**Kick-off: six-legged wall climbing robot**

Our robotics group needs a six-legged robot that climbs upright glass, for experiments on gaits and on façade inspection. We build two a year for ourselves. Students will take them apart often, so parts must be easy to remake.

Needs:
- Climb clean, dry indoor glass in any direction at 1 m/min or more.
- Carry a 0.8 kg instrument at the front, close to the glass. It bolts on with four M3 screws on a 20 × 30 mm pattern.
- Aim at 2.65 kg ready to climb, without the instrument.
- Run for 0.3 h on its own energy, with no tether. Our chargers and packs are 7.4 V lithium. A pack must change without tools.
- Stand within a 750 mm circle, so that it can work on our test panes.
- Pass over ridges 5 mm high between panes.
- Stay on the wall if any one foot lets go during a step.
- If all power fails, the feet must not release by themselves. An emergency stop within reach of a palm must freeze the robot where it is, without dropping it and without relying on software.
- Take commands by radio and send back a picture. Show people beside it whether the feet hold and whether the legs are live.
- Every climb is on a safety cord, so give its hook a place at the front.

We have the usual university workshop: printers, welding, lathes, a foundry corner, sheet-metal work, woodworking and milling. Outside firms do moulding, castings, circuit boards, springs, gears, grinding and surface treatment. Standard components come from catalogues within a week.

---

**1. What the wall asks**

I size for 4.0 kg: robot, 0.8 kg instrument, leads and hoses. That is 39 N down the glass. With the centre of mass an estimated 60 mm off the wall, 39 N × 0.060 m = 2.3 N m tries to peel the robot off. Over 356 mm between front and rear feet, that is only 7 N for the upper feet together. Shear and joint torque matter more than pull-off.

**2. How many feet hold**

Lifting three feet at a time is quicker, but if one of the other three lets go, only two remain. I lift two, so four hold and a failure still leaves three. A cycle is three moves of 0.6 s, each with 0.5 s to grip, then a 0.6 s pull: 3.9 s for 80 mm, or 1.2 m/min.

**3. Grip**

Magnets do nothing on glass. A fan-driven suction chamber lets go when power fails. I use six bought 50 mm polyurethane suction cups, each rated 92 N at 60 kPa. A 40 mm cup would scale to 59 N. With three feet left, each carries 39 / 3 = 13 N of shear, which needs a friction of 13 / 59 = 0.22 and a little more for the peel; polyurethane on clean, dry glass gives about 0.5. That is enough, but the larger one leaves more for a weak vacuum.

**4. Three driven axes and a free ankle**

With only swing and lift, a foot moves on an arc. At 147 mm reach, an 80 mm stroke leaves a straight line by 147 − √(147² − 40²) = 5.5 mm, which would drag a gripping cup. A knee removes that error. Driving the ankle too would add at least six servos, 6 × 69 g = 0.41 kg. A ball joint with 30° of tilt does the job, since the gait needs 25°.

The swing and lift axes are 24 mm apart, the thigh is 148 mm, and the ball lies 63 mm below the knee and 24 mm inboard of it. The cup therefore stands under the leg instead of beyond it.

**5. Torque**

All eighteen driven joints use one standard digital servo: 1.1 N m rated, 3.2 N m at stall, 300°/s.

- Equal shares on four sideways legs would need 39 N / 4 × 0.147 m = 1.4 N m, above the rating.
- Legs that reach ahead pull partly along their length and relieve the others. I estimate 0.95 N m in a straight climb and 1.08 N m in a diagonal one. The margin is thin and needs a test.
- After one cup lets go, a middle swing joint may carry 2 N m. That is below stall but above the rating. It draws about 4 A × 2 / 3.2 = 2.5 A, and the servo's resettable fuse carries only 1.75 A for good, so the raised feet must come down within seconds.

**6. Keeping leg loads off the servo splines**

A lift servo at stall puts 3.2 / 0.123 = 26 N on the cup. At 147 mm from the swing axis this tips the hip with 3.8 N m. Hanging that on a 5.9 mm spline is poor practice, so every driven joint has a 5 × 10 × 4 mm flanged bearing opposite its horn. At the hip the two supports are about 30 mm apart, and the bearing takes about 130 N.

The swing servos hang from a 2 mm chassis. A 2 mm top frame, on ten 41 mm standoffs, holds their upper bearings. Six fixed bearing seats and six fixed servos would fight each other. The servos can therefore shift 0.5 mm until countersunk seats in the frame have drawn the hips into line.

**7. Leg pieces**

- One bent cage in 1.5 mm 5052 aluminium serves both hip and knee. Printed plastic would relax round the pressed bearing pins.
- The thigh is four 2 mm plates joined by a milled 6061 beam. One solid thigh would waste much stock and could not pass over the joint pins, which stand 3.1 mm past the fork's inner face.
- Nut plates 4 mm thick take the ear screws. The holes' centres are only 4.3 mm from the cage's window, too near for clinch nuts.
- The shin is milled. Its M5 bore holds the ankle stud below and the hose fitting above, and carries the air between them.

**8. Air through a moving ankle**

A hose round the ankle would tug on the free cup. The 8 mm stainless ball is hollow instead, with a 2 mm bore and an O-ring round its equator. An acetal cap and a snap ring keep it in the socket. A coil spring squares the lifted cup to the shin.

Each cup has a vacuum sensor, a three-way valve that is open to the vacuum at rest, and a check valve with a 0.4 mm orifice. A leaking cup passes about 1.2 l/min against the pump's free flow of 4 l/min, which leaves roughly 70 × (1 − 1.2 / 4) = 49 kPa, and its air cannot reach the other cups. Without power, each cup keeps its vacuum for as long as its lip, ankle, hose and valves seal.

**9. Power that can stop without dropping**

The servos could draw 18 × 4 = 72 A at stall. Their rail has three 25 A fuses. Pump, valves and logic have a separate 5 A fuse, so a jammed leg cannot stop the pump.

The stop button cuts the pulse drivers off from the controller, so they repeat their last pulses, and it cuts the current that could vent a cup. The servos stay powered while any cup holds. Printed guards cover the joints ahead of the fuses.

Leads cross each hip near its swing axis, where their length hardly changes. Hoses hang in free bows.

**10. Making two a year**

No piece justifies tooling.
- Laser cut: chassis, top frame, leg plates, nut plates, gasket and pads. Cages and battery tray are also bent, and the hip plates joggled. Bearing seats and locating holes are finished by drilling and reaming.
- Milled: thigh beams, shins, manifold and the polycarbonate cover, which a laser would char.
- Turned: pins, bushes, spacers, ball studs, cup fittings and caps.
- Printed in clear PETG: the two guards.
- Bought: servos, bearings, cups, pump, valves, sensors, fittings, battery, radio, camera and switches. Boards and springs are made to our drawings.

**11. Assembly and service**

1. Fit nuts and nut plates to the chassis, and hang the swing servos loosely from below.
2. Build hips, feet and shins, then join them through the thighs.
3. Fit air block and boards.
4. Fit pump, switches and camera to the top frame. Set the standoffs, lower the frame over the six bearings with retaining compound, then tighten the swing servos.
5. Fit tray, battery, hoses, leads and cover.

The battery unstraps and unplugs from below. A lift or knee servo slides out once its horn plate is off. A swing servo is slower, because the lift servo must come out first.

**12. Check against the brief**

- Two a year, with parts easy to remake: met, without tooling; boards, springs and surface treatment come from outside.
- Speed of 1 m/min in any direction: 1.2 m/min straight up, by the gait's timing, if the cups grip in 0.5 s. That is to be measured; above 0.8 s the need is missed, and the orifice or pump must grow. Other directions are to be tested, once the control program is written.
- Instrument of 0.8 kg: mounting met, with four M3 nuts on 20 × 30 mm in the nose. Holding torque is to be tested: 1.08 of 1.1 N m.
- Mass of 2.65 kg: missed. The parts add up to about 3.04 kg before leads and hoses; the servos alone are 18 × 69 g = 1.24 kg. With leads and hoses I count on 4.0 − 0.8 = 3.2 kg, and weaker servos would not hold 1.08 N m. Before release, the group must say whether it accepts 3.2 kg.
- Run time of 0.3 h: to be tested. At an estimated 9 A, 3.3 Ah / 9 A = 0.37 h, with little reserve. With the usual fifth left in the pack it is only 0.29 h, so unless the measured current is lower, a larger pack is needed.
- 7.4 V pack, changed without tools: met, with two straps and two plugs.
- Circle of 750 mm: met, about 670 mm over the corner legs at mid swing.
- Ridges of 5 mm: met, if no cup lands on one. There is 9.8 mm under the swing servos, and 7.6 mm once the cups have squashed 2.2 mm onto their cleats.
- One foot lets go: three still hold; to be tested at 2 N m.
- Power failure: the cups stay shut in, but how long they hold is to be tested. There are no brakes, so the legs go slack and the body may slide about 130 mm. The cord is essential. Whether the jolt at the ankles' stops pries cups off is still open; if it does, the legs need brakes.
- Stop: it acts in hardware alone, and the button stands above the camera even when latched. Holding the pose on the wall is to be tested.
- Radio, picture and lamps: met in hardware; commands and lamps also need the control program.
- Cord: met for a taut cord, with a 6 mm hole in the nose. The plate ahead of it shears at about 2 × 4 mm × 2 mm × 140 MPa = 2.2 kN, against 39 N of weight. A fall on a slack cord must still be worked out.

One more limit: the front legs end their stroke, and the rear legs begin it, at the 90° end of their swing range. A longer stride would need other footholds.

design.py (build123d, millimetres) builds the pieces and their assembly, and ends with product, the parts list, where each made piece names the folder of its shop programs. Its other words: bodies: what moves as one, the first standing still; joins: how the copies of a body hold; joints: a tree, each at 0 in the pose drawn; springs: their two ends; cables: drawn only; order: each copy with the way it comes from, and how far; show: about six seconds of the product at work; yearly: how many are made in a year; spec: the ratings, loads, sizes and flows of such a product; drives: what moves each axis; tools: tool points with their payload. Part 1 of 3:

FILE: design.py
"""A six-legged wall climber with eighteen servos, six suction cups and its own vacuum pump and battery."""

from math import acos, asin, atan2, copysign, cos, degrees, hypot, pi, radians, sin, sqrt, tan

from build123d import *

# The wall is z = 0. The robot climbs toward -x; its right side is +y.

# Legs
HIP_X, HIP_Y = 138, 62  # swing axes
COXA = 24  # swing axis to lift axis
THIGH = 148  # lift axis to knee
FOOT_IN = 24  # the cup stands this far inboard of the knee
SHIN = 63  # knee above the ankle's ball
BALL_Z = 19  # ball above the cup's lip
LIFT_RANGE = (-60, 60)  # from level
KNEE_RANGE = (-30, 90)  # outward from a shin that is square to the wall
ANKLE_RANGE = 30
LEGS = [  # name, end, side, heading at mid travel, travel to each side, heading as it stands
    ("front right", -1, 1, 135, 45, 127),
    ("middle right", 0, 1, 90, 50, 44),
    ("rear right", 1, 1, 45, 45, 6),
    ("front left", -1, -1, -135, 45, -171),
    ("middle left", 0, -1, -90, 50, -136),
    ("rear left", 1, -1, -45, 45, -53),
]

# Sheet and fasteners
PLATE, SHEET = 2, 1.5  # plates; bent cages and battery tray
M3, M3_PITCH, M3_CLEAR, SCREW_L = 3, 0.5, 3.4, 6  # every M3 screw has this length, but those of the servos' ears and of the power board
M5, M5_PITCH = 5, 0.8  # all air ports
M2, M2_PITCH, M2_CLEAR = 2, 0.4, 2.4
CLINCH_HOLE = 4.2  # for a self-clinching nut M3
DRILL_POINT = 118
BREAK = 0.3  # chamfer of turned edges and lead-ins; the cut edges of chassis and top frame are broken by as much

# Standard hobby servo
SERVO_L, SERVO_W, SERVO_NOSE = 40.4, 20, 10.1
SERVO_UP, SERVO_DOWN = 10, 26.7
SERVO_STALL, SERVO_HOLD, SERVO_TRIP = 4, 1.75, 3.5  # amperes: at stall; what its resettable fuse carries for good, and where that is sure to open
SERVO_MID = SERVO_NOSE - SERVO_L / 2
EARS_L, EAR_T, EAR_HOLE = 54.5, 2.5, 4.4
EAR_SCREW_L, EAR_SCREW_FLANGE = 8, 6.9  # the flange spans the wide holes
EAR_PITCH, EAR_ACROSS = 49.5, 10
EARS_X = [SERVO_MID + i * EAR_PITCH / 2 for i in (-1, 1)]
EAR_HOLES = [(x, j * EAR_ACROSS / 2) for x in EARS_X for j in (-1, 1)]
NUT_PLATE_T, NUT_PLATE_EYE, NUT_PLATE_WAIST = 4, 6, 4  # one behind each ear, whose holes lie too near the window for clinch nuts
BUSHED_HOLES = EAR_HOLES[0], EAR_HOLES[-1]  # a bush in each of these centres a lift or knee servo on its idler
BUSH_D, BUSH_BORE, BUSH_L = EAR_HOLE + 0.02, 3.2, EAR_T - 0.1
WINDOW_L = SERVO_L + 0.5
COLLAR_D, COLLAR_TOP = 13, 11.6
SPLINE_D, SPLINE_TEETH, SPLINE_TOP = 5.9, 25, 15.4
LEAD_Z = 4 - SERVO_DOWN  # where the lead leaves the nose
HORN_D, HORN_T, HORN_TOP = 20, 4.5, 16.6  # 25-tooth disc horn, four M3 on a 14 mm circle
HORN_CIRCLE = 14
HORN_HOLES = [(HORN_CIRCLE / 2, 0), (0, HORN_CIRCLE / 2), (-HORN_CIRCLE / 2, 0), (0, -HORN_CIRCLE / 2)]
PILOT = 6  # centres on the head of the horn's screw, or takes an idler pin

# Idler opposite each horn: flanged ball bearing MF105 on a pressed pin
BEARING_BORE, BEARING_D, BEARING_W = 5, 10, 4
BEARING_FLANGE_D, BEARING_FLANGE = 11.6, 0.8
BEARING_SEAT_D = BEARING_D - 0.01  # reamed 10 N7; the flange keeps the bearing in it
PIN_HEAD_D, PIN_HEAD, PIN_LEAD_IN = 8, 0.6, 0.15
PIN_SEAT_D, PIN_JOURNAL_D = PILOT + 0.06, BEARING_BORE - 0.01
PIN_SHOULDER = 0.6  # stands out of the cage's wall
PIN_END = PIN_SHOULDER + BEARING_W - 0.1  # just inside the bearing, so that the screw clamps the inner ring
IDLER_GAP = PIN_SHOULDER + BEARING_FLANGE
SWING_FLOAT = 0.5  # each way: a swing servo in its window until the top frame has centred it, and its bearing's height in that frame
SWING_SEAT_D = BEARING_D + 0.1  # a slip fit, filled with retaining compound

# Servo cage, at hip and knee, in the servo's own frame
CAGE_W, CAGE_BACK = 27, 29.2  # over the walls; back's outside below the ears
CAGE_BACK_X = (-28, 10)
CAGE_TAB_L, CAGE_TAB_GAP, CAGE_TAB_HOLE = 9, 1.5, 3.1  # close holes, which locate the ears' screws
LEAD_NOTCH_W, LEAD_NOTCH = 5, 1.8  # in the tabs at the nose: the flat lead passes as the servo slides in
CAGE_RELIEF = 1.5
CAGE_HOOD = 6  # the walls reach this far past the ears
CAGE_TAPER = 11  # the walls narrow toward the back
CAGE_WINDOW_D, CAGE_WINDOW_X = 14, -17  # in the back
CAGE_PORT_D, CAGE_PORT_AT = 16, (-4, -11)  # in each wall, well away from the tabs' roots
FORK = HORN_TOP + CAGE_BACK + IDLER_GAP  # between the thigh's plates
SERVO_OFF = FORK / 2 - HORN_TOP  # ears beside the leg's middle plane

# Thigh; x runs from the lift axis to the knee, the horns lie toward +y
PLATE_EYE, PLATE_H, PLATE_NECK = 23, 16, 15  # round end, height, and where the two meet
LADDER = 35  # between the hip plates beyond their joggle
JOGGLE_X, JOGGLE_ANGLE = 18, 35
SPACER_X, POST_D = 36, 6
HIP_PLATE_HOLES, HIP_PLATE_HOLE_D = (46.5,), 9
KNEE_PLATE_HOLES, KNEE_PLATE_HOLE_D = (118.5, 130.5), 9
TIE_X, TIE_W, TIE_T = 54, 3.6, 1
BEAM_FROM, BEAM_TO = 65.5, 104.5  # shoulders that the plates' ends butt on
BEAM_W, BEAM_H, BEAM_RAIL, BEAM_WEB = 21, 14, 2, 2
BEAM_BOSS, BEAM_BOSS_W, BEAM_CORNER = 8, 4.5, 2.8
BEAM_SCREW_IN, BEAM_SCREW_Z = 4.5, 4  # from the shoulder; above and below the middle
BEAM_HOLES, BEAM_HOLE_D = (78.5, 91.5), 9

# Shin; origin on the knee's axis, x outward
SHIN_PAD_D, SHIN_PAD_T = 21, 4.5
SHIN_PILOT_D, SHIN_PILOT = PILOT - 0.06, 1.2
SHIN_BLOCK_W, SHIN_BLOCK_H = 15, 11

# Ankle; heights from the ball's centre
BALL_D, BALL_BORE = 8, 2
NECK_D, NECK_FILLET, STUD_SEAT = 4, 0.5, 17
STUD_COLLAR_D, STUD_COLLAR = 7, 3
STUD_RELIEF_D, STUD_RELIEF, STUD_L = 3.8, 1.2, 6.5
STUD_HEX, STUD_HEX_DEPTH, STUD_HEX_DRILL, STUD_LEAD_IN = 2.5, 3.5, 5, 0.6
ORING_BORE, ORING_CORD = 7.5, 1.5  # soft and greased; round the polished ball's equator, where it does not wedge the ball into the cap
GLAND_D, GLAND_W, GLAND_LEAD_IN = 10.3, 2, 0.2  # 74 % full; squeezes it by 23 %, and by 11 % with the thinnest cord and the ball pushed aside
SOCKET_D, SOCKET_SEAT_Z, SOCKET_RIM = BALL_D + 0.1, -1.7, 6.2
FITTING_D, FITTING_RIM_D, FITTING_RIM, FITTING_BORE = 15, 17.5, 2, 5
CAP_BORE, CAP_PLAY, CAP_TOP, CAP_EDGE = 12, 0.05, 3.2, 0.4
CAP_MOUTH_D, CAP_LAND, CAP_CONE = 7.1, (1.95, 2.1), 25
RING_WIRE, RING_GAP, RING_GROOVE_R, RING_Z = 1, 5, 0.6, 3.5  # snap ring DIN 7993 B12 and its groove
SPRING_D, SPRING_WIRE, SPRING_COILS, SPRING_L, SPRING_FREE = 15, 1.2, 4, 14, 18  # its 7 N keep both ends seated up to 48 N mm; ball and O-ring drag about 17 N mm
SPRING_SEAT_D, SPRING_SPIGOT_D, SPRING_SPIGOT = 15.4, 12.4, 2  # pocket in the fitting; spigot on the shin
FILTER_SEAT_D, FILTER_D, FILTER_T = 6, 6.08, 2
SHIN_BOTTOM = STUD_SEAT - SHIN

# Flat suction cup, for an 8 mm barbed spigot
CUP_D, CUP_H, CUP_NECK, CUP_WALL, CUP_HOLLOW, CUP_CLEATS = 50, 16, 7, 3, 4.4, 8
SPIGOT_D, BARB, BARB_AT, BARB_L = 8, 0.85, 3.5, 2.8
CUP_BORE = 7.4  # free; it seals by its stretch on the spigot

# Heights of the body
SWING_Z = 36.5  # under the swing servos' ears, which are screwed to the chassis from below
CHASSIS_Z = SWING_Z + EAR_T + PLATE  # top of the chassis
LIFT_Z = SWING_Z + HORN_TOP + CAGE_W / 2
KNEE_Z = BALL_Z + SHIN
PITCH = degrees(asin((KNEE_Z - LIFT_Z) / THIGH))
KNEE_R = COXA + THIGH * cos(radians(PITCH))
FRAME_Z = LIFT_Z + CAGE_W / 2 + IDLER_GAP + SWING_FLOAT  # underside of the top frame
STANDOFF_L = FRAME_Z - CHASSIS_Z
FRAME_TOP = FRAME_Z + PLATE
COVER_POST_L = 15
COVER_Z = FRAME_TOP + COVER_POST_L
BOARD_SPACER_L, BOARD_T = 10, 1.6
BOARD_Z = CHASSIS_Z + BOARD_SPACER_L
BOARD_TOP = BOARD_Z + BOARD_T
POST_THREAD, POST_DRILL = 6, 8  # depths in the ends of standoffs and thigh spacers

# Chassis; rectangles are x from, x to, y from, y to
DECK_L, DECK_W = 224, 100
CHASSIS_NOSE, CHASSIS_SHELF = (-165, -100, -22, 22), (100, 169, -34, 34)  # under the stop button; under the power board
LUG_W, LUG_OUT, LUG_IN = 30, 20, 56
CHASSIS_WINDOWS = [(-148, -116, -9, 9), (-102, -42, -33, 33), (-30, 60, -19, 19), (72, 130, -22, 22)]
SIDE_WINDOWS = [(20, 32, 35, 44), (73, 85, 35, 44), (89, 103, 28, 38)]  # on each side
PLUG_NOTCH = (142, 180, -22, 22)  # the battery's plugs go up through it
GROMMET_X, GROMMET_Y = (-24, 60), 39.5  # the swing servos' leads come up here; middle and rear share one
GROMMET_HOLE, GROMMET_BORE, GROMMET_D, GROMMET_LIP = 14, 10, 18, 1.5  # passes a servo's plug
GROMMETS = [(x, side * GROMMET_Y) for side in (1, -1) for x in GROMMET_X]
PAYLOAD_X, PAYLOAD_PITCH = -137, (20, 30)  # the payload is screwed under the nose, close to the wall, with four M3
PAYLOAD_HOLES = [(PAYLOAD_X + i * PAYLOAD_PITCH[0] / 2, j * PAYLOAD_PITCH[1] / 2) for i in (-1, 1) for j in (-1, 1)]
STOP_X, STOP_POST_Y = -158, 17
COVER_POSTS = [(x, y) for x in (-92, -38, 38, 92) for y in (-45, 45)]
STOP_POSTS = [(STOP_X, -STOP_POST_Y), (STOP_X, STOP_POST_Y)]  # take the blow of a palm on the stop button
STANDOFFS = COVER_POSTS + STOP_POSTS
CORD_HOLE = 6  # between those two, for the hook of the safety cord
CORNER = 4

# Top frame; the boards and the valves lift out between its bars
RAIL_L, RAIL_W, FRAME_W = 244, 9, 99
FRAME_BARS = [(-128, -118), (-48, -40), (91, 101)]
FRAME_EYE_D, FRAME_ARM_L = 19, 19
FRAME_TONGUE, FRAME_NOSE, CAMERA_ARM = (-150, -120, -6, 6), (-170, -146, -28, 22), (-192, -160, -28, -12)
SWITCH_PAD, PUMP_SHELF = (85, 107, 5, 35), (91, 156, -45, -17)
FRAME_WINDOWS = [(102, 115, -37, -25), (129, 143, -37, -25)]
SADDLE_R, SADDLE_L, SADDLE_W, SADDLE_H, SADDLE_T = 13, 8, 13, 14.5, 1  # one on each arm holds the leads, and props the cover under a knock

# Cover
COVER_L, COVER_W, COVER_T, COVER_CORNER = 330, 152, 1, 8
COVER_BAYS = [(80, COVER_L, -38, 38), (97, COVER_L, -47, 0)]  # pump, switch and power board stand in the open
COVER_NOTCH_D = 30  # round the stop button
CLIP_X, CLIP_L, CLIP_T = (-59, 26), 12, 1.2  # two on its left edge carry the pump's hose

# Air block
MANIFOLD_X = -74
MANIFOLD_W, MANIFOLD_L, MANIFOLD_H = 20, 88, 16
STATION_PITCH = 13
STATIONS = [(k - 2.5) * STATION_PITCH for k in range(6)]
MANIFOLD_SLOT_W, MANIFOLD_SLOT_H = 4, 7  # lightening, in the underside between the stations
MANIFOLD_SLOTS = [y + STATION_PITCH / 2 for y in STATIONS[:-1]]
PORT_Z, PORT_THREAD = 5.5, 6
GALLERY_X, GALLERY_Z = -2, 11
VALVE_A_X, VALVE_PORT_D = 3, 1.6  # the other port lies over the gallery
CARTRIDGE_D, CARTRIDGE_HEAD, CARTRIDGE_NOSE_D, CARTRIDGE_L = 3.5, 2, 2.5, 4  # under that port, a check valve for each cup: no air comes back to it from the gallery
CARTRIDGE_PRESS, CARTRIDGE_PLAY = 0.04, 0.1  # at its head; round its nose
RESTRICTOR_D = 0.4  # its orifice: an open cup passes 1.2 l/min
VALVE_SCREWS = [(-7, -3), (7, 3)]
VALVE_THREAD, VALVE_DRILL = 5, 6.5
MANIFOLD_SCREWS = [(5, -39.5), (5, 39.5)]
MANIFOLD_THREAD, MANIFOLD_DRILL = 5.5, 7.5
GASKET_L, GASKET_T, GASKET_SQUEEZE, GASKET_HOLE = 80, 1, 0.15, 2
VALVE_W, VALVE_H, COIL_L, COIL_H = 11, 7, 9.4, 18
SENSOR_D, SENSOR_L = 10, 16
CHECK_L, PLUG_HEAD = 12, 3
TUBE, AIR_BORE = 4, 2.5
PUSH_IN_HEX, PUSH_IN_HEX_H, PUSH_IN_THREAD, PUSH_IN_COLLAR, PUSH_IN_INSERT = 8, 4, 4, 2.2, 15
PUSH_IN_D, PUSH_IN_H = 7.8, 14.5
ELBOW_D, ELBOW_AXIS, ELBOW_REACH = 10.5, 12, 18.5

# Pump, on rubber mounts over the rear left hip; origin under the motor's axis
PUMP_X, PUMP_Y = 141, -31
PUMP_W, PUMP_H = 27, 27  # height
PUMP_HOUSING_X, PUMP_HEAD_X, PUMP_LID_X = (-23, 14), -36, -40
PUMP_PORT_X, PUMP_PORT_Y, PUMP_PORTS_Z, PUMP_ELBOW_DIP = -29.5, 17.5, (7, 20), 18  # inlet and exhaust
MOTOR_D, MOTOR_L, MOTOR_TAB = 28, 38, 9  # length
PUMP_MOUNTS = [(-19, 0), (8, -8.5), (8, 8.5)]
MOUNT_D, MOUNT_H, MOUNT_PLATE, MOUNT_THREAD = 8, 12, 1, 5
PUMP_Z = FRAME_TOP + MOUNT_H

# Battery and its tray
BATTERY_X, BATTERY_VOLTS = 15, 7.4
BATTERY_L, BATTERY_W, BATTERY_H = 139, 47, 18.5  # low hard case
PAD_L, PAD_Y, PAD_T, PAD_SQUEEZE = 14, 14, 8, 2  # on the chassis's cross bars; they keep the pack off the tray's screws
TRAY_STRIP, TRAY_PLAY, TRAY_LIP, TRAY_SCREW_X = 12, 0.4, 14, 51
TRAY_SLOT_L, TRAY_SLOT_W = 86, 6  # lightening, between its screws
STRAP_X, STRAP_W, STRAP_T, STRAP_LAP = 35, 12, 1.5, 36
STRAP_SLOT_L, STRAP_SLOT_W = STRAP_W + 2, 2.5
BATTERY_DROP = PAD_T - PAD_SQUEEZE
TRAY_SCREWS = [(-TRAY_SCREW_X, 0), (TRAY_SCREW_X, 0)]

# Boards, in the body's x and y
BOARD_HOLE, BOARD_CORNER = 3.2, 2
CONTROL_BOARD = (-38, 84, -33, 33)
CONTROL_POSTS = [(x, y) for x in (-34, 22, 80) for y in (-29, 29)]
SERVO_SOCKET_X, SERVO_SOCKET_PITCH, SERVO_SOCKET_Y = {-1: -26, 0: 30, 1: 57}, 7, 27.5
SENSOR_SOCKET_X, VALVE_SOCKET_X, SMALL_SOCKET_PITCH = -32, -22.5, 6.4
SMALL_SOCKET_Y = [(k - 2.5) * SMALL_SOCKET_PITCH for k in range(6)]
SOCKETS = {"radio": (-12, 0), "stop": (-14, 7), "camera": (-13, -7), "link": (62, 0), "hold lamp": (11, 27), "live lamp": (-13, -14)}
LAMPS = [(9, -18), (59, -17)]  # on the control board
FRAME_LAMPS, LAMP_PAD_D = [(10, 48), (-118, -57)], 9  # on the top frame: all cups hold; the servos are live
LAMP_LEAD_PITCH, LAMP_LEAD_HOLE = 2.54, 0.9
POWER_BOARD = (116, 168, -33, 33)
POWER_POSTS = [(x, y) for x in (134, 164) for y in (-29, 29)]
POWER_SPACER_L, GUARD_BELOW, GUARD_ABOVE = 21, 4, 5  # the board stands this high so that the pack's plug and the bend of its leads stay above the pack's floor
POWER_SPACER_THREAD, POWER_SPACER_DRILL = 7, 9
POWER_Z = CHASSIS_Z + POWER_SPACER_L + GUARD_BELOW
POWER_TOP = POWER_Z + BOARD_T
XT90_L, XT90_W, XT90_SOCKET, XT90_PLUG = 21, 10, 13, 22  # the socket hangs under the board, and the plug with its sheath stands this far out of it
RAIL_WAYS, RAIL_INLET_X, RAIL_OUTLET_X = 3, 78, 122  # the servo rail has this many fuses, MOSFETs and wires of each pole side by side; its two terminals face each other
TERMINALS = {"switch": (RAIL_OUTLET_X, 24), "pump": (162.5, -20), "link": (163, 17.7), "battery": (161, 0), "thermistor": (148, -19)}  # the last two underneath
TERMINAL_PITCH, BATTERY_PIN_PITCH, PUMP_PIN_PITCH, STOP_PIN_PITCH = 5.08, 10.9, 2.5, 2.5
FUSE_X, FUSE_PITCH, FUSE_HOLDER = 146.5, 12, (16, 6.8)  # for mini blade fuses
FUSE_Y = [FUSE_PITCH * (k - (RAIL_WAYS - 1) / 2) for k in range(RAIL_WAYS + 1)]  # the last is the hold rail's
SOCKET_BODIES = {"link": (4.5, 13.9, 0.55, 0), "pump": (5.8, 7.4, 0.55, 0), "thermistor": (5.9, 4.5, 0, -0.55), "battery": (XT90_W, XT90_L, 0, 0)}  # size, and middle beside the pins
GUARD_X, GUARD_WALL, GUARD_PLAY, GUARD_BOSS_D, GUARD_SCREW_L = 128.5, 1, 0.3, 7, 16  # two clear guards shut in the board behind its terminals
RADIO_X, RADIO_W, RADIO_L, RADIO_POST_Y = -115, 16, 44, 18

# Switches and camera
SWITCH_AT, SWITCH_CUT, SWITCH_EASE = (96, 20), (19.2, 13), 0.2  # cut-out of a 21 x 15 rocker switch, longer in a 2 mm panel
SWITCH_DEPTH, SWITCH_TABS, SWITCH_TAB_L = 12.5, (0, 7), 7.5
ROCKER_PIVOT, ROCKER_TILT = 1, 10
STOP_CAP_D = 24
STOP_BARREL, STOP_DEPTH, STOP_HEIGHT, STOP_TRAVEL = 16, 17, 21, 3  # latched, the button still stands 4 above the camera
CAMERA_AT, CAMERA_HEADING = (-192, -20), 210
CAMERA_W, CAMERA_H, CAMERA_SCREW_PITCH = 28, 24, 14
CAMERA_PAD_D = 22

UP = (Align.CENTER, Align.CENTER, Align.MIN)
DOWN = (Align.CENTER, Align.CENTER, Align.MAX)


def half_section(*corners):
    """The half section of a round piece, from its (radius, height) corners."""
    with BuildSketch(Plane.XZ) as section:
        with BuildLine():
            Polyline(*corners, close=True)
        make_face()
    return section.sketch


def blind_hole(d, depth, thread=None, thread_depth=None):
    """A drilled hole from z = 0 downward with the drill's point, and its thread if it has one."""
    mouth = [(thread / 2, 0), (thread / 2, -thread_depth), (d / 2, -thread_depth)] if thread else [(d / 2, 0)]
    with BuildPart() as hole:
        revolve(half_section((0, 0), *mouth, (d / 2, -depth), (0, -depth - d / 2 / tan(radians(DRILL_POINT / 2)))), Axis.Z)
    return hole.part


def strip(plane, thickness, *middle):
    """The edge view of a strip bent along its middle line, with inside radii of one thickness."""
    points = [Vector(p) for p in middle]
    ways = [(b - a).normalized() for a, b in zip(points, points[1:])]
    normals = [Vector(-w.Y, w.X) for w in ways]
    mitres = [normals[0], *((a + b) / (1 + a.dot(b)) for a, b in zip(normals, normals[1:])), normals[-1]]
    sides = {s: [p + m * s * thickness / 2 for p, m in zip(points, mitres)] for s in (1, -1)}
    with BuildSketch(plane) as edge:
        with BuildLine():
            Polyline(*sides[1], *sides[-1][::-1], close=True)
        make_face()
        for k in range(1, len(points) - 1):
            inner = 1 if ways[k - 1].cross(ways[k]).Z > 0 else -1
            fillet(edge.vertices().sort_by_distance(sides[inner][k])[0], thickness)
            fillet(edge.vertices().sort_by_distance(sides[-inner][k])[0], 2 * thickness)
    return edge.sketch


def patches(*rectangles, corner=0):
    """Rectangles given by x from, x to, y from and y to."""
    with BuildSketch() as plan:
        for x0, x1, y0, y1 in rectangles:
            with Locations(((x0 + x1) / 2, (y0 + y1) / 2)):
                RectangleRounded(x1 - x0, y1 - y0, corner) if corner else Rectangle(x1 - x0, y1 - y0)
    return plan.sketch


def hip_places(z=0):
    """The six swing axes, each with x along its leg at mid travel."""
    return [Location((end * HIP_X, side * HIP_Y, z), (0, 0, rest)) for _, end, side, rest, _, _ in LEGS]


# Body

def make_chassis():
    with BuildPart() as chassis:
        with BuildSketch() as plan:
            Rectangle(DECK_L, DECK_W)
            add(patches(CHASSIS_NOSE, CHASSIS_SHELF))
            with Locations(*hip_places()), Locations(((LUG_OUT - LUG_IN) / 2, 0)):
                Rectangle(LUG_OUT + LUG_IN, LUG_W)
            add(patches(*CHASSIS_WINDOWS, PLUG_NOTCH), mode=Mode.SUBTRACT)
            add(patches(*SIDE_WINDOWS, *[(x0, x1, -y1, -y0) for x0, x1, y0, y1 in SIDE_WINDOWS]), mode=Mode.SUBTRACT)
            fillet(plan.vertices(), CORNER)
            with Locations(*hip_places()), Locations((SERVO_MID, 0)):  # windows for standard servos
                Rectangle(SERVO_L + 2 * SWING_FLOAT, SERVO_W + 2 * SWING_FLOAT, mode=Mode.SUBTRACT)
            with Locations((BATTERY_X, 0)), GridLocations(2 * STRAP_X, BATTERY_W + STRAP_SLOT_W, 2, 2):
                RectangleRounded(STRAP_SLOT_L, STRAP_SLOT_W, 0.8, mode=Mode.SUBTRACT)
        extrude(amount=-PLATE)
        with Locations(*hip_places()), Locations(*EAR_HOLES):
            Hole(M3_CLEAR / 2)
        with Locations(*PAYLOAD_HOLES, *[(BATTERY_X + x, y) for x, y in TRAY_SCREWS]):
            Hole(CLINCH_HOLE / 2)
        with Locations(*STANDOFFS, *BOARD_POSTS, *POWER_POSTS, *MANIFOLD_FEET):
            Hole(M3_CLEAR / 2)
        with Locations(*GROMMETS):
            Hole(GROMMET_HOLE / 2)
        with Locations((STOP_X, 0)):
            Hole(CORD_HOLE / 2)
    return chassis.part


def make_top_frame():
    rail_y = (FRAME_W - RAIL_W) / 2
    with BuildPart() as frame:
        with BuildSketch():
            with Locations((0, rail_y), (0, -rail_y)):
                Rectangle(RAIL_L, RAIL_W)
            add(patches(*[(*bar, -rail_y, rail_y) for bar in FRAME_BARS], FRAME_TONGUE, CAMERA_ARM))
            add(patches(FRAME_NOSE, SWITCH_PAD, PUMP_SHELF, corner=CORNER))
            add(patches(*FRAME_WINDOWS, corner=CORNER), mode=Mode.SUBTRACT)
            with Locations(CAMERA_AT):
                Circle(CAMERA_PAD_D / 2)
            with Locations(FRAME_LAMPS[1]):
                Circle(LAMP_PAD_D / 2)
            for (_, end, *_), place in zip(LEGS, hip_places()):  # an arm to each swing bearing
                with Locations(place):
                    if end:
                        with Locations((-FRAME_ARM_L / 2, 0)):
                            SlotCenterToCenter(FRAME_ARM_L, FRAME_EYE_D)
                    else:
                        Circle(FRAME_EYE_D / 2)
                        Rectangle(FRAME_ARM_L, FRAME_EYE_D, align=(Align.MAX, Align.CENTER))
        extrude(amount=PLATE)
        with Locations(*hip_places()), Locations(Rot(180, 0, 0)):
            CounterSinkHole(SWING_SEAT_D / 2, SWING_SEAT_D / 2 + SWING_FLOAT, counter_sink_angle=90)
        with Locations(*STANDOFFS, *PUMP_FEET):
            Hole(M3_CLEAR / 2)
        with Locations(Location(CAMERA_AT, CAMERA_HEADING)), GridLocations(0, CAMERA_SCREW_PITCH, 1, 2):
            Hole(M3_CLEAR / 2)
        with Locations((STOP_X, 0)):
            Hole(STOP_BARREL / 2 + 0.1)
        with Locations(SWITCH_AT):
            Box(SWITCH_CUT[1], SWITCH_CUT[0] + SWITCH_EASE, 3 * PLATE, mode=Mode.SUBTRACT)
    return frame.part


def make_cover():
    with BuildPart() as cover:
        with BuildSketch() as plan:
            RectangleRounded(COVER_L, COVER_W, COVER_CORNER)
            add(patches(*COVER_BAYS), mode=Mode.SUBTRACT)
            fillet([v for v in plan.vertices() if v.X > 0 and abs(v.Y) < COVER_W / 2 - 2 * COVER_CORNER], CORNER)
            with Locations((STOP_X - COVER_NOTCH_D / 2, 0)):
                SlotCenterToCenter(COVER_NOTCH_D, COVER_NOTCH_D, mode=Mode.SUBTRACT)
            fillet(plan.vertices().group_by(Axis.X)[0].sort_by_distance((STOP_X, 0))[:2], CORNER)
        extrude(amount=COVER_T)
        with Locations(*COVER_POSTS):
            Hole(M3_CLEAR / 2)
    return cover.part


def post(length, tapped=POST_THREAD, drilled=POST_DRILL):
    """A round post with a blind M3 thread in each end."""
    with BuildPart() as rod:
        Cylinder(POST_D / 2, length, align=UP)
        chamfer(rod.edges().filter_by(GeomType.CIRCLE), BREAK)
        with Locations((0, 0, length), Rot(180, 0, 0)):
            add(blind_hole(M3 - M3_PITCH, drilled, M3, tapped), mode=Mode.SUBTRACT)
    return rod.part


def make_standoff():
    return post(STANDOFF_L)


def make_board_spacer():
    with BuildPart() as spacer:
        Cylinder(POST_D / 2, BOARD_SPACER_L, align=UP)
        chamfer(spacer.edges().filter_by(GeomType.CIRCLE), BREAK)
        Hole(M3 / 2)
    return spacer.part


def make_power_spacer():
    return post(POWER_SPACER_L, POWER_SPACER_THREAD, POWER_SPACER_DRILL)


def make_battery_tray():
    """A spine under the chassis, whose two lips take the pack's weight on the wall. Its top is z = 0."""
    spine, lip = -SHEET / 2, BATTERY_L / 2 + TRAY_PLAY + SHEET / 2
    with BuildPart() as tray:
        extrude(strip(Plane.XZ, SHEET, (-lip, -TRAY_LIP), (-lip, spine), (lip, spine), (lip, -TRAY_LIP)), TRAY_STRIP / 2, both=True)
        fillet(tray.edges().filter_by(Axis.X).group_by(Axis.Z)[0], SHEET)
        with BuildSketch():
            SlotOverall(TRAY_SLOT_L, TRAY_SLOT_W)
        extrude(amount=-SHEET, mode=Mode.SUBTRACT)
        with Locations(*TRAY_SCREWS):
            Hole(M3_CLEAR / 2)
    return tray.part


def make_battery_pad():
    with BuildPart() as pad:
        with BuildSketch():
            RectangleRounded(TRAY_STRIP, PAD_L, CORNER / 2)
        extrude(amount=PAD_T)
    return pad.part


def make_manifold():
    """One gallery to the pump; at each station a cross bore joins elbow, sensor and the valve above."""
    bore = M5 - M5_PITCH
    with BuildPart() as manifold:
        Box(MANIFOLD_W, MANIFOLD_L, MANIFOLD_H, align=UP)
        with Locations(*[(0, y) for y in MANIFOLD_SLOTS]):
            Box(MANIFOLD_W, MANIFOLD_SLOT_W, MANIFOLD_SLOT_H, align=UP, mode=Mode.SUBTRACT)
        with Locations(Location((GALLERY_X, 0, GALLERY_Z), (90, 0, 0))):
            Hole(bore / 2)
            with Locations((0, 0, (MANIFOLD_L - PORT_THREAD) / 2), (0, 0, (PORT_THREAD - MANIFOLD_L) / 2)):
                Cylinder(M5 / 2, PORT_THREAD, mode=Mode.SUBTRACT)
        with Locations(*[Location((0, y, PORT_Z), (0, 90, 0)) for y in STATIONS]):
            Hole(bore / 2)
            with Locations((0, 0, (MANIFOLD_W - PORT_THREAD) / 2), (0, 0, (PORT_THREAD - MANIFOLD_W) / 2)):
                Cylinder(M5 / 2, PORT_THREAD, mode=Mode.SUBTRACT)
        with Locations(*[(0, y, MANIFOLD_H) for y in STATIONS]):
            with Locations((GALLERY_X, 0)):
                CounterBoreHole((CARTRIDGE_NOSE_D + CARTRIDGE_PLAY) / 2, CARTRIDGE_D / 2, CARTRIDGE_HEAD, MANIFOLD_H - GALLERY_Z)
            with Locations((VALVE_A_X, 0)):
                Hole(VALVE_PORT_D / 2, MANIFOLD_H - PORT_Z)
            with Locations(*VALVE_SCREWS):
                add(blind_hole(M2 - M2_PITCH, VALVE_DRILL, M2, VALVE_THREAD), mode=Mode.SUBTRACT)
        with Locations(*[Location((x, y, 0), (180, 0, 0)) for x, y in MANIFOLD_SCREWS]):
            add(blind_hole(M3 - M3_PITCH, MANIFOLD_DRILL, M3, MANIFOLD_THREAD), mode=Mode.SUBTRACT)
    return manifold.part


def make_valve_gasket():
    with BuildPart() as gasket:
        with BuildSketch():
            RectangleRounded(MANIFOLD_W, GASKET_L, 1)
        extrude(amount=GASKET_T)
        with Locations(*[(0, y) for y in STATIONS]):
            with Locations((GALLERY_X, 0), (VALVE_A_X, 0)):
                Hole(GASKET_HOLE / 2)
            with Locations(*VALVE_SCREWS):
                Hole(M2_CLEAR / 2)
    return gasket.part


def bare_board(outline, posts, lamps=()):
    with BuildPart() as board:
        extrude(patches(outline, corner=BOARD_CORNER), BOARD_T)
        with Locations(*posts):
            Hole(BOARD_HOLE / 2)
        for lamp in lamps:
            with Locations(lamp), GridLocations(LAMP_LEAD_PITCH, 0, 2, 1):
                Hole(LAMP_LEAD_HOLE / 2)
    return board.part


def make_control_board():
    return bare_board(CONTROL_BOARD, CONTROL_POSTS, LAMPS)


def make_power_board():
    return bare_board(POWER_BOARD, POWER_POSTS)


def guard(height, sockets, fuses=()):
    """A shallow lid whose rim lies on the power board, at z = 0. Only insulated sockets and fuse holders stand through it."""
    x0, x1, y0, y1 = GUARD_X, *POWER_BOARD[1:]
    with BuildPart() as lid:
        extrude(patches((x0, x1, y0, y1), corner=BOARD_CORNER), height)
        with BuildSketch():
            add(patches((x0 + GUARD_WALL, x1 - GUARD_WALL, y0 + GUARD_WALL, y1 - GUARD_WALL), corner=BOARD_CORNER - GUARD_WALL))
            for x, y in POWER_POSTS:  # the bosses fill the corners
                with Locations((x + copysign(GUARD_BOSS_D / 2, x - FUSE_X), y + copysign(GUARD_BOSS_D / 2, y))):
                    RectangleRounded(2 * GUARD_BOSS_D, 2 * GUARD_BOSS_D, GUARD_BOSS_D / 2, mode=Mode.SUBTRACT)
        extrude(amount=height - copysign(GUARD_WALL, height), mode=Mode.SUBTRACT)
        with BuildSketch():
            for name in sockets:
                length, width, *aside = SOCKET_BODIES[name]
                with Locations(TERMINALS[name]), Locations(tuple(aside)):
                    Rectangle(length + 2 * GUARD_PLAY, width + 2 * GUARD_PLAY)
            for y in fuses:
                with Locations((FUSE_X, y)):
                    Rectangle(*(size + 2 * GUARD_PLAY for size in FUSE_HOLDER))
        extrude(amount=height, mode=Mode.SUBTRACT)
        with Locations(*POWER_POSTS):
            Hole(M3_CLEAR / 2)
    return lid.part


def make_upper_guard():
    """Over the battery socket's solder joints and the MOSFETs. The fuses are changed with it in place."""
    return guard(GUARD_ABOVE, ("link", "pump"), FUSE_Y)


def make_lower_guard():
    """Over the fuse holders' pins, beside the hand that plugs the pack in."""
    return guard(-GUARD_BELOW, ("battery", "thermistor"))


# Legs

def make_servo_cage():
    """A channel round a standard servo. Its four tabs carry the ears; each wall has the horn's hole pattern, the back a seat for the idler pin."""
    wall, back, bend = (CAGE_W - SHEET) / 2, SHEET / 2 - CAGE_BACK, 2 * SHEET
    x0, x1 = SERVO_MID - WINDOW_L / 2, SERVO_MID + WINDOW_L / 2
    with BuildPart() as cage:
        channel = strip(Plane.YZ.offset(CAGE_BACK_X[0]), SHEET, (-wall, -CAGE_BACK + bend + 1), (-wall, back), (wall, back), (wall, -CAGE_BACK + bend + 1))
        extrude(channel, CAGE_BACK_X[1] - CAGE_BACK_X[0], dir=(1, 0, 0))
        with BuildSketch(Plane.XZ.offset(wall), Plane.XZ.offset(-wall)):
            with BuildLine():
                Polyline((CAGE_BACK_X[0], bend - CAGE_BACK), (CAGE_BACK_X[1], bend - CAGE_BACK), (CAGE_BACK_X[1], 2 * bend - CAGE_BACK), (x1 + CAGE_TAB_L, -CAGE_TAPER),
                         (x1 + CAGE_TAB_L, -bend), (x0 - CAGE_TAB_L, -bend), (x0 - CAGE_TAB_L, -CAGE_TAPER), (CAGE_BACK_X[0], 2 * bend - CAGE_BACK), close=True)
            make_face()
            with Locations((SERVO_MID, CAGE_HOOD)):
                RectangleRounded(WINDOW_L - 2 * CAGE_RELIEF, CAGE_HOOD + CAGE_TAPER, bend, align=(Align.CENTER, Align.MAX))
            with Locations((x0 + CAGE_RELIEF / 2, -bend), (x1 - CAGE_RELIEF / 2, -bend)):
                Circle(CAGE_RELIEF / 2, mode=Mode.SUBTRACT)
            with Locations(CAGE_PORT_AT):
                Circle(CAGE_PORT_D / 2, mode=Mode.SUBTRACT)
        extrude(amount=SHEET / 2, both=True)
        for x in (x0 - CAGE_TAB_L, x1):
            for side in (-1, 1):
                tab = strip(Plane.YZ.offset(x), SHEET, (side * wall, -bend - 1), (side * wall, -SHEET / 2), (side * CAGE_TAB_GAP / 2, -SHEET / 2))
                extrude(tab, CAGE_TAB_L, dir=(1, 0, 0))
        with BuildSketch(), Locations((x1, 0)):
            RectangleRounded(2 * LEAD_NOTCH, LEAD_NOTCH_W, 0.8)
        extrude(amount=-SHEET, mode=Mode.SUBTRACT)
        with Locations(*EAR_HOLES):
            Hole(CAGE_TAB_HOLE / 2, SHEET)
        with Locations(Location((-COXA, 0, -SERVO_OFF), (90, 0, 0))):
            Hole(PILOT / 2)
            with Locations(*HORN_HOLES):
                Hole(M3_CLEAR / 2)
        Hole(PILOT / 2)
        with Locations((CAGE_WINDOW_X, 0)):
            Hole(CAGE_WINDOW_D / 2)
    return cage.part


def make_idler_pin():
    """z = 0 is the outside of the cage's wall."""
    with BuildPart() as pin:
        with Locations((0, 0, -SHEET)):
            Cylinder(PIN_HEAD_D / 2, PIN_HEAD, align=DOWN)
            Cylinder(PIN_SEAT_D / 2, SHEET + PIN_SHOULDER, align=UP)
        chamfer(pin.edges().filter_by(GeomType.CIRCLE).sort_by(Axis.Z)[-1], PIN_LEAD_IN)
        Cylinder(PIN_JOURNAL_D / 2, PIN_END, align=UP)
        chamfer(pin.edges().filter_by(GeomType.CIRCLE).sort_by(Axis.Z)[-1], BREAK)
        Hole(M3 / 2)
    return pin.part


def make_ear_bush():
    """A little shorter than the ear, so that the screw clamps the ear."""
    with BuildPart() as bush:
        Cylinder(BUSH_D / 2, BUSH_L, align=UP)
        chamfer(bush.edges().filter_by(GeomType.CIRCLE).sort_by(Axis.Z)[-1], BREAK)
        Hole(BUSH_BORE / 2)
    return bush.part


def make_nut_plate():
    """Takes both screws of one ear, so that neither needs a spanner. z = 0 bears on the sheet."""
    with BuildPart() as plate:
        with BuildSketch() as plan:
            Rectangle(NUT_PLATE_WAIST, EAR_ACROSS)
            with GridLocations(0, EAR_ACROSS, 1, 2):
                Circle(NUT_PLATE_EYE / 2)
            fillet([v for v in plan.vertices() if abs(v.Y) < EAR_ACROSS / 2 - 1], NUT_PLATE_T / 2)
        extrude(amount=NUT_PLATE_T)
        with GridLocations(0, EAR_ACROSS, 1, 2):
            Hole(M3 / 2)
    return plate.part


def plate_outline(length):
    """A thigh plate seen from the side: a round eye on the joint's axis and a straight blade along +x."""
    eye = PLATE_EYE / 2
    with BuildSketch(Plane.XZ) as outline:
        Circle(eye)
        Rectangle(length, PLATE_H, align=(Align.MIN, Align.CENTER))
        fillet([v for v in outline.vertices() if 0 < v.X < eye and abs(v.Y) > 1], PLATE_NECK)
        fillet(outline.vertices().group_by(Axis.X)[-1], 1)
    return outline.sketch


def thigh_plate(edge, length, horn, screw_x, spacer_x, holes_x, hole_d):
    """A plate with that edge view, for a horn or for an idler bearing."""
    with BuildPart() as plate:
        extrude(edge, PLATE_EYE, both=True)
        extrude(plate_outline(length), FORK, both=True, mode=Mode.INTERSECT)
        with Locations(Rot(90, 0, 0)):
            if horn:
                Hole(PILOT / 2)
            else:
                with Locations((0, 0, -FORK / 2)):
                    CounterSinkHole(BEARING_SEAT_D / 2, BEARING_SEAT_D / 2 + BREAK, counter_sink_angle=90)
            with Locations(*HORN_HOLES * horn, *[(x, 0) for x in spacer_x], (screw_x, BEAM_SCREW_Z), (screw_x, -BEAM_SCREW_Z)):
                Hole(M3_CLEAR / 2)
            with Locations(*[(x, 0) for x in holes_x]):
                Hole(hole_d / 2)
    return plate.part


def hip_plate(horn):
    wide, narrow, angle = (FORK + PLATE) / 2, (LADDER + PLATE) / 2, radians(JOGGLE_ANGLE)
    knee = JOGGLE_X + 1.5 * PLATE * tan(angle / 2)
    edge = strip(Plane.XY, PLATE, (-PLATE_EYE, wide), (knee, wide), (knee + (wide - narrow) / tan(angle), narrow), (THIGH, narrow))
    return thigh_plate(edge, BEAM_FROM, horn, BEAM_FROM - BEAM_SCREW_IN, [SPACER_X], HIP_PLATE_HOLES, HIP_PLATE_HOLE_D)


def knee_plate(horn):
    """x runs from the knee back toward the hip."""
    edge = strip(Plane.XY, PLATE, (-PLATE_EYE, (FORK + PLATE) / 2), (THIGH, (FORK + PLATE) / 2))
    return thigh_plate(edge, THIGH - BEAM_TO, horn, THIGH - BEAM_TO - BEAM_SCREW_IN, [], [THIGH - x for x in KNEE_PLATE_HOLES], KNEE_PLATE_HOLE_D)


def make_hip_horn_plate():
    return hip_plate(True)


def make_hip_idler_plate():
    return hip_plate(False)


def make_knee_horn_plate():
    return knee_plate(True)


def make_knee_idler_plate():
    return knee_plate(False)


def make_thigh_spacer():
    return post(LADDER)


BEAM_HEADS = [(BEAM_FROM, -1, LADDER), (BEAM_TO, 1, FORK)]  # shoulder, the way the bosses point, width between the plates
BEAM_WINDOW = (BEAM_TO - BEAM_FROM - 2 * BEAM_WEB, BEAM_W - 2 * BEAM_RAIL)
BEAM_MID = (BEAM_FROM + BEAM_TO) / 2


def make_thigh_beam():
    """Two rails between two cross heads. Each head has a tapped boss at each end, and a shoulder for the plate."""
    with BuildPart() as beam:
        with BuildSketch() as plan:
            with Locations((BEAM_MID, 0)):
                Rectangle(BEAM_TO - BEAM_FROM, BEAM_W)
            for x, way, width in BEAM_HEADS:
                with Locations((x - way * BEAM_WEB / 2, 0)):
                    Rectangle(BEAM_WEB, width + 2 * PLATE)
                with Locations((x + way * BEAM_BOSS / 2, 0)), GridLocations(0, width - BEAM_BOSS_W, 1, 2):
                    Rectangle(BEAM_BOSS, BEAM_BOSS_W)
            roots = [(x - way * BEAM_WEB, side * BEAM_W / 2) for x, way, _ in BEAM_HEADS for side in (-1, 1)]
            roots += [(x, side * (width / 2 - BEAM_BOSS_W)) for x, _, width in BEAM_HEADS for side in (-1, 1)]
            fillet([plan.vertices().sort_by_distance(p)[0] for p in roots], BEAM_CORNER)
            with Locations((BEAM_MID, 0)):
                RectangleRounded(*BEAM_WINDOW, BEAM_CORNER, mode=Mode.SUBTRACT)
        extrude(amount=BEAM_H / 2, both=True)
        with Locations(Rot(90, 0, 0)):
            with Locations(*[(x + way * BEAM_SCREW_IN, z) for x, way, _ in BEAM_HEADS for z in (-BEAM_SCREW_Z, BEAM_SCREW_Z)]):
                Hole(M3 / 2)
            with Locations(*[(x, 0) for x in BEAM_HOLES]):
                Hole(BEAM_HOLE_D / 2)
    return beam.part


SHIN_PAD = Plane.YZ.offset(-CAGE_W / 2)


def shin_outline():
    """The shin seen square to its pad."""
    with BuildSketch(SHIN_PAD) as outline:
        with Locations((0, -COXA)):
            Circle(SHIN_PAD_D / 2)
            Rectangle(SHIN_BLOCK_W, -SHIN_BOTTOM - COXA, align=(Align.CENTER, Align.MAX))
        fillet([v for v in outline.vertices() if SHIN_BOTTOM < v.Y - 1 < -COXA - 2 and abs(v.X) > 1], SHIN_PAD_T)
    return outline.sketch


def make_shin():
    """A round pad on the knee cage's inner wall, and a block whose M5 bore joins the ball stud to the tube fitting."""
    with BuildPart() as shin:
        extrude(shin_outline(), -SHIN_PAD_T)
        with BuildSketch(SHIN_PAD), Locations((0, SHIN_BOTTOM)):
            Rectangle(SHIN_BLOCK_W, SHIN_BLOCK_H, align=(Align.CENTER, Align.MIN))
        extrude(amount=CAGE_W / 2 - FOOT_IN - SHIN_BLOCK_W / 2)
        with Locations(SHIN_PAD), Locations((0, -COXA)):
            Cylinder(SHIN_PILOT_D / 2, SHIN_PILOT, align=UP)
            chamfer(shin.faces().sort_by(Axis.X)[-1].edges(), BREAK)
            with Locations(*HORN_HOLES):
                Hole(M3 / 2, SHIN_PAD_T)
        with BuildSketch(Plane.XY.offset(SHIN_BOTTOM)), Locations((-FOOT_IN, 0)):
            Circle(SHIN_BLOCK_W)
            Circle(SPRING_SPIGOT_D / 2, mode=Mode.SUBTRACT)
        extrude(amount=SPRING_SPIGOT, mode=Mode.SUBTRACT)
        chamfer(shin.faces().sort_by(Axis.Z)[0].edges(), BREAK)
        with Locations(Location((-FOOT_IN, 0, SHIN_BOTTOM), (180, 0, 0))):
            Hole(M5 / 2, SHIN_BLOCK_H)
    return shin.part


def make_ball_stud():
    """Hollow, so that the air passes through the ankle; driven by a key in the ball's end."""
    with BuildPart() as stud:
        Sphere(BALL_D / 2)
        Cylinder(NECK_D / 2, STUD_SEAT, align=UP)
        with Locations((0, 0, STUD_SEAT)):
            Cylinder(STUD_COLLAR_D / 2, STUD_COLLAR, align=DOWN)
            Cylinder(STUD_RELIEF_D / 2, STUD_RELIEF, align=UP)
        fillet(stud.edges().filter_by(GeomType.CIRCLE).filter_by(lambda edge: abs(edge.radius - NECK_D / 2) < 0.01), NECK_FILLET)
        with Locations((0, 0, STUD_SEAT + STUD_RELIEF)):
            Cylinder(M5 / 2, STUD_L - STUD_RELIEF, align=UP)
        chamfer(stud.edges().filter_by(GeomType.CIRCLE).sort_by(Axis.Z)[-1], STUD_LEAD_IN)
        Hole(BALL_BORE / 2)
        with Locations(Location((0, 0, -BALL_D / 2), (180, 0, 0))):
            add(blind_hole(STUD_HEX, STUD_HEX_DRILL), mode=Mode.SUBTRACT)
        with BuildSketch(Plane.XY.offset(-BALL_D / 2)):
            RegularPolygon(STUD_HEX / 2, 6, major_radius=False)
        extrude(amount=STUD_HEX_DEPTH, mode=Mode.SUBTRACT)
    return stud.part


CUP_TOP, CAP_LOW, SPRING_FOOT = CUP_H - BALL_Z, GLAND_W / 2, STUD_SEAT + SPRING_SPIGOT - SPRING_L
RING_GROOVE_AT = (CAP_BORE + RING_WIRE) / 2 - RING_GROOVE_R
SPIGOT = [  # radius and height, from the spigot's end to the shoulder on the cup
    (SPIGOT_D / 2, CUP_TOP - CUP_NECK), (SPIGOT_D / 2, CUP_TOP - BARB_AT - BARB_L), (SPIGOT_D / 2 + BARB, CUP_TOP - BARB_AT), (SPIGOT_D / 2, CUP_TOP - BARB_AT), (SPIGOT_D / 2, CUP_TOP)]
SOCKET_OUTSIDE = [  # from that shoulder to the rim
    (FITTING_D / 2, CUP_TOP), (FITTING_D / 2, SOCKET_RIM - FITTING_RIM - (FITTING_RIM_D - FITTING_D) / 2), (FITTING_RIM_D / 2, SOCKET_RIM - FITTING_RIM), (FITTING_RIM_D / 2, SOCKET_RIM)]
SOCKET_INSIDE = [  # down from the rim: the spring's pocket, the cap's bore, the O-ring's gland and the ball's seat
    (SPRING_SEAT_D / 2, SOCKET_RIM), (SPRING_SEAT_D / 2, SPRING_FOOT), (CAP_BORE / 2 + BREAK, SPRING_FOOT), (CAP_BORE / 2, SPRING_FOOT - BREAK), (CAP_BORE / 2, CAP_LOW),
    (GLAND_D / 2 + GLAND_LEAD_IN, CAP_LOW), (GLAND_D / 2, CAP_LOW - GLAND_LEAD_IN), (GLAND_D / 2, -CAP_LOW), (SOCKET_D / 2, -CAP_LOW), (SOCKET_D / 2, SOCKET_SEAT_Z),
    (FITTING_BORE / 2, SOCKET_SEAT_Z - (SOCKET_D - FITTING_BORE) / 2)]


def make_cup_fitting():
    """The ankle's socket, with the barbed spigot for the cup. Pushed down, the ball bears on the cone under its O-ring."""
    with BuildPart() as fitting:
        revolve(half_section(*SPIGOT, *SOCKET_OUTSIDE, *SOCKET_INSIDE, (FITTING_BORE / 2, CUP_TOP - CUP_NECK)), Axis.Z)
        with Locations((0, 0, RING_Z)):
            Torus(RING_GROOVE_AT, RING_GROOVE_R, mode=Mode.SUBTRACT)
        with Locations(Location((0, 0, CUP_TOP - CUP_NECK), (180, 0, 0))):
            Hole(FILTER_SEAT_D / 2, FILTER_T)
    return fitting.part


CAP_D = CAP_BORE - CAP_PLAY

CAP_INSIDE = [  # down from the top: flare, mouth and cone
    (CAP_MOUTH_D / 2 + (CAP_TOP - CAP_LAND[1]) * tan(radians(ANKLE_RANGE + 1)), CAP_TOP), (CAP_MOUTH_D / 2, CAP_LAND[1]), (CAP_MOUTH_D / 2, CAP_LAND[0]),
    (CAP_MOUTH_D / 2 + (CAP_LAND[0] - CAP_LOW) * tan(radians(CAP_CONE)), CAP_LOW)]


def make_ankle_cap():
    """Its cone keeps the ball and its flare is the ankle's stop. It may turn in its bore; the cup's pull presses the snap ring outward by the chamfer."""
    with BuildPart() as cap:
        revolve(half_section(*CAP_INSIDE, (CAP_D / 2, CAP_LOW), (CAP_D / 2, CAP_TOP)), Axis.Z)
        chamfer(cap.faces().sort_by(Axis.Z)[-1].outer_wire().edges(), CAP_EDGE)
    return cap.part


def make_ankle_spring():
    with BuildPart() as spring:
        Cylinder(SPRING_D / 2, SPRING_L, align=UP)
        Hole(SPRING_D / 2 - SPRING_WIRE)
    return spring.part


# Bought: drives and bearings

def make_servo_case():
    with BuildPart() as case:
        with Locations((SERVO_MID, 0, -SERVO_DOWN)):
            Box(SERVO_L, SERVO_W, SERVO_UP + SERVO_DOWN, align=UP)
        fillet(case.edges().filter_by(Axis.Z), 1)
        for z in (5, -17.5):  # seams between lid, middle and floor
            with BuildSketch(Plane.XY.offset(z)), Locations((SERVO_MID, 0)):
                Rectangle(SERVO_L + 1, SERVO_W + 1)
                Rectangle(SERVO_L - 0.6, SERVO_W - 0.6, mode=Mode.SUBTRACT)
            extrude(amount=0.25, mode=Mode.SUBTRACT)
        with BuildSketch():
            with Locations((SERVO_MID, 0)):
                RectangleRounded(EARS_L, SERVO_W, 1.6)
            with Locations(*EAR_HOLES):
                Circle(EAR_HOLE / 2, mode=Mode.SUBTRACT)
        extrude(amount=EAR_T)
        with BuildSketch(Plane.XY.offset(SERVO_UP)):
            Circle(COLLAR_D / 2)
            with Locations((-8, 0)):
                Circle(5)
        extrude(amount=COLLAR_TOP - SERVO_UP)
        with Locations((0, 0, COLLAR_TOP)):
            Hole(SPLINE_D / 2 + 0.1, 2)
        with Locations((SERVO_NOSE, 0, LEAD_Z)):
            Box(3, 4.5, 2.2, mode=Mode.SUBTRACT)
    return case.part


def make_servo_output():
    with BuildPart() as output:
        with Locations((0, 0, SPLINE_TOP)):
            Cylinder(SPLINE_D / 2, SPLINE_TOP - COLLAR_TOP + 2, align=DOWN)
            with PolarLocations(SPLINE_D / 2, SPLINE_TEETH):
                Box(0.6, 0.3, 3.4, align=DOWN, mode=Mode.SUBTRACT)
            Hole(M3 / 2, 4.8)
    return output.part


def make_servo_horn():
    """The disc horn with its centre screw."""
    with BuildPart() as horn:
        with Locations((0, 0, HORN_TOP)):
            Cylinder(HORN_D / 2, HORN_T, align=DOWN)
        chamfer(horn.edges().filter_by(GeomType.CIRCLE), BREAK)
        with Locations((0, 0, SPLINE_TOP)):
            Cylinder(SPLINE_D / 2, HORN_T, align=DOWN, mode=Mode.SUBTRACT)
        with Locations(*HORN_HOLES):
            Hole(M3 / 2)
        with Locations((0, 0, HORN_TOP)):
            add(button_screw(5))
    return horn.part


def make_bearing_inner_ring():
    with BuildPart() as ring:
        Cylinder(BEARING_BORE / 2 + 0.75, BEARING_W, align=UP)
        Hole(BEARING_BORE / 2)
    return ring.part


def make_bearing_outer_ring():
    with BuildPart() as ring:
        Cylinder(BEARING_D / 2, BEARING_W, align=UP)
        chamfer(ring.edges().filter_by(GeomType.CIRCLE).sort_by(Axis.Z)[-1], 0.15)
        Cylinder(BEARING_FLANGE_D / 2, BEARING_FLANGE, align=UP)
        Hole(BEARING_BORE / 2 + 0.8)
        with Locations((0, 0, 0), (0, 0, BEARING_W)):  # the shields lie below the rings' faces
            Cylinder(BEARING_D / 2 - 0.6, 0.4, mode=Mode.SUBTRACT)
    return ring.part


# Bought: air

def make_suction_cup():
    """z = 0 is the lip."""
    bore, neck = CUP_BORE / 2, SPIGOT_D / 2
    with BuildPart() as cup:
        revolve(half_section((bore, CUP_H), (neck + CUP_WALL, CUP_H), (neck + CUP_WALL, CUP_H - 0.8 * CUP_NECK), (0.37 * CUP_D, CUP_HOLLOW + 0.7 * CUP_WALL), (CUP_D / 2, CUP_WALL / 4),
                             (CUP_D / 2, 0), (CUP_D / 2 - 0.6, 0), (0.33 * CUP_D, CUP_HOLLOW), (bore, CUP_HOLLOW)), Axis.Z)
        with Locations((0, 0, CUP_H - BARB_AT)):
            Cone(bore, neck + BARB, BARB_L, align=DOWN, mode=Mode.SUBTRACT)
        with Locations((0, 0, CUP_HOLLOW)), PolarLocations(CUP_D / 4, CUP_CLEATS):
            Box(7, 2, CUP_HOLLOW / 2, align=DOWN)
    return cup.part


def make_o_ring():
    with BuildPart() as ring:
        Torus((ORING_BORE + ORING_CORD) / 2, ORING_CORD / 2)
    return ring.part


def make_snap_ring():
    with BuildPart() as ring:
        with BuildSketch(Plane.XZ), Locations((CAP_BORE / 2, 0)):
            Circle(RING_WIRE / 2)
        revolve(axis=Axis.Z, revolution_arc=360 - degrees(2 * RING_GAP / CAP_BORE))
    return ring.part


def make_filter():
    with BuildPart() as disc:
        Cylinder(FILTER_D / 2, FILTER_T, align=UP)
        Hole(0.75)
        with PolarLocations(1.8, 6):
            Hole(0.75)
    return disc.part


def air_stud(height, bore=AIR_BORE):
    """A hexagon on z = 0 with its M5 stud below. The sealing ring that it carries under the hexagon is not drawn"""
    with BuildPart() as stud:
        with BuildSketch():
            RegularPolygon(PUSH_IN_HEX / 2, 6, major_radius=False)
        extrude(amount=height)
        Cylinder(M5 / 2, PUSH_IN_THREAD, align=DOWN)
        chamfer(stud.faces().sort_by(Axis.Z)[0].edges(), 0.5)
        if bore:
            Hole(bore / 2)
    return stud.part


def make_gallery_plug():
    return air_stud(PLUG_HEAD, bore=0)


def make_push_in_fitting():
    with BuildPart() as fitting:
        Cylinder(PUSH_IN_D / 2, PUSH_IN_H, align=UP)
        chamfer(fitting.faces().sort_by(Axis.Z)[-1].edges(), 0.4)
        add(air_stud(PUSH_IN_HEX_H))
        with Locations((0, 0, PUSH_IN_H)):
            Cylinder(TUBE / 2 + 1, PUSH_IN_COLLAR, align=UP)
        with Locations((0, 0, PUSH_IN_H + PUSH_IN_COLLAR)):
            Cylinder(PUSH_IN_D / 2, PUSH_IN_COLLAR / 2, align=DOWN)
            CounterBoreHole(AIR_BORE / 2, TUBE / 2 + 0.1, PUSH_IN_INSERT)
    return fitting.part


def make_elbow():
    """The tube goes in from +x."""
    mouth = Location((ELBOW_REACH, 0, ELBOW_AXIS), (0, 90, 0))
    with BuildPart() as elbow:
        with Locations((0, 0, PUSH_IN_HEX_H)):
            Cylinder(ELBOW_D / 2 - 0.3, ELBOW_AXIS - PUSH_IN_HEX_H, align=UP)
        with Locations(mouth):
            Cylinder(TUBE / 2 + 2, PUSH_IN_COLLAR / 2, align=DOWN)
            Cylinder(TUBE / 2 + 1, PUSH_IN_COLLAR, align=DOWN)
            with Locations((0, 0, -PUSH_IN_COLLAR)):
                Cylinder(ELBOW_D / 2, ELBOW_REACH - PUSH_IN_COLLAR + ELBOW_D / 2, align=DOWN)
        fillet(elbow.faces().sort_by(Axis.X)[0].edges(), 0.25)
        add(air_stud(PUSH_IN_HEX_H))
        with Locations(mouth):
            CounterBoreHole(AIR_BORE / 2 + 0.1, TUBE / 2 + 0.1, PUSH_IN_INSERT, ELBOW_REACH + 2)
        Cylinder(AIR_BORE / 2, ELBOW_AXIS, align=UP, mode=Mode.SUBTRACT)
    return elbow.part


def make_check_valve():
    """Passes air from its stud to its socket, out of the gallery."""
    with BuildPart() as valve:
        add(air_stud(CHECK_L))
        with Locations((0, 0, CHECK_L)):
            Hole(M5 / 2, PORT_THREAD)
    return valve.part


def make_cup_check_valve():
    """Passes air from its head, at z = 0, down into the gallery. Its ball and spring are not drawn"""
    with BuildPart() as valve:
        Cylinder((CARTRIDGE_D + CARTRIDGE_PRESS) / 2, CARTRIDGE_HEAD, align=DOWN)
        chamfer(valve.faces().sort_by(Axis.Z)[0].edges(), BREAK)
        Cylinder(CARTRIDGE_NOSE_D / 2, CARTRIDGE_L, align=DOWN)
        CounterBoreHole(RESTRICTOR_D / 2, VALVE_PORT_D / 2, CARTRIDGE_L - RESTRICTOR_D)
    return valve.part


def make_vacuum_sensor():
    with BuildPart() as sensor:
        add(air_stud(PUSH_IN_HEX_H))
        with Locations((0, 0, PUSH_IN_HEX_H)):
            Cylinder(SENSOR_D / 2, SENSOR_L - PUSH_IN_HEX_H, align=UP)
        chamfer(sensor.faces().sort_by(Axis.Z)[-1].edges(), 1.5)
    return sensor.part


def make_valve_body():
    """Drawn at rest, with the way from the gallery to the cup open."""
    with BuildPart() as body:
        Box(MANIFOLD_W, VALVE_W, VALVE_H, align=UP)
        fillet(body.edges().filter_by(Axis.Z), 1)
        with Locations(*VALVE_SCREWS):
            Hole(M2 / 2 + 0.1)
        with Locations((GALLERY_X, 0), (VALVE_A_X, 0)):
            Cylinder(VALVE_PORT_D / 2, VALVE_H / 2, align=UP, mode=Mode.SUBTRACT)
        with Locations(((GALLERY_X + VALVE_A_X) / 2, 0, VALVE_H / 2)):
            Box(VALVE_A_X - GALLERY_X + 2, 2, 2, mode=Mode.SUBTRACT)
    return body.part


def make_valve_coil():
    with BuildPart() as coil:
        with Locations((0, 0, VALVE_H)):
            Box(COIL_L, VALVE_W, COIL_H, align=UP)
        fillet(coil.edges().filter_by(Axis.Z), 1.5)
        with Locations((-2, 0, VALVE_H + COIL_H)):
            Hole(VALVE_PORT_D / 2, COIL_H / 2)  # vent
    return coil.part


def pump_slice(x0, x1):
    with BuildPart() as block:
        with Locations(((x0 + x1) / 2, 0)):
            Box(x1 - x0, PUMP_W, PUMP_H, align=UP)
        chamfer(block.edges().filter_by(Axis.X), 1)
    return block.part
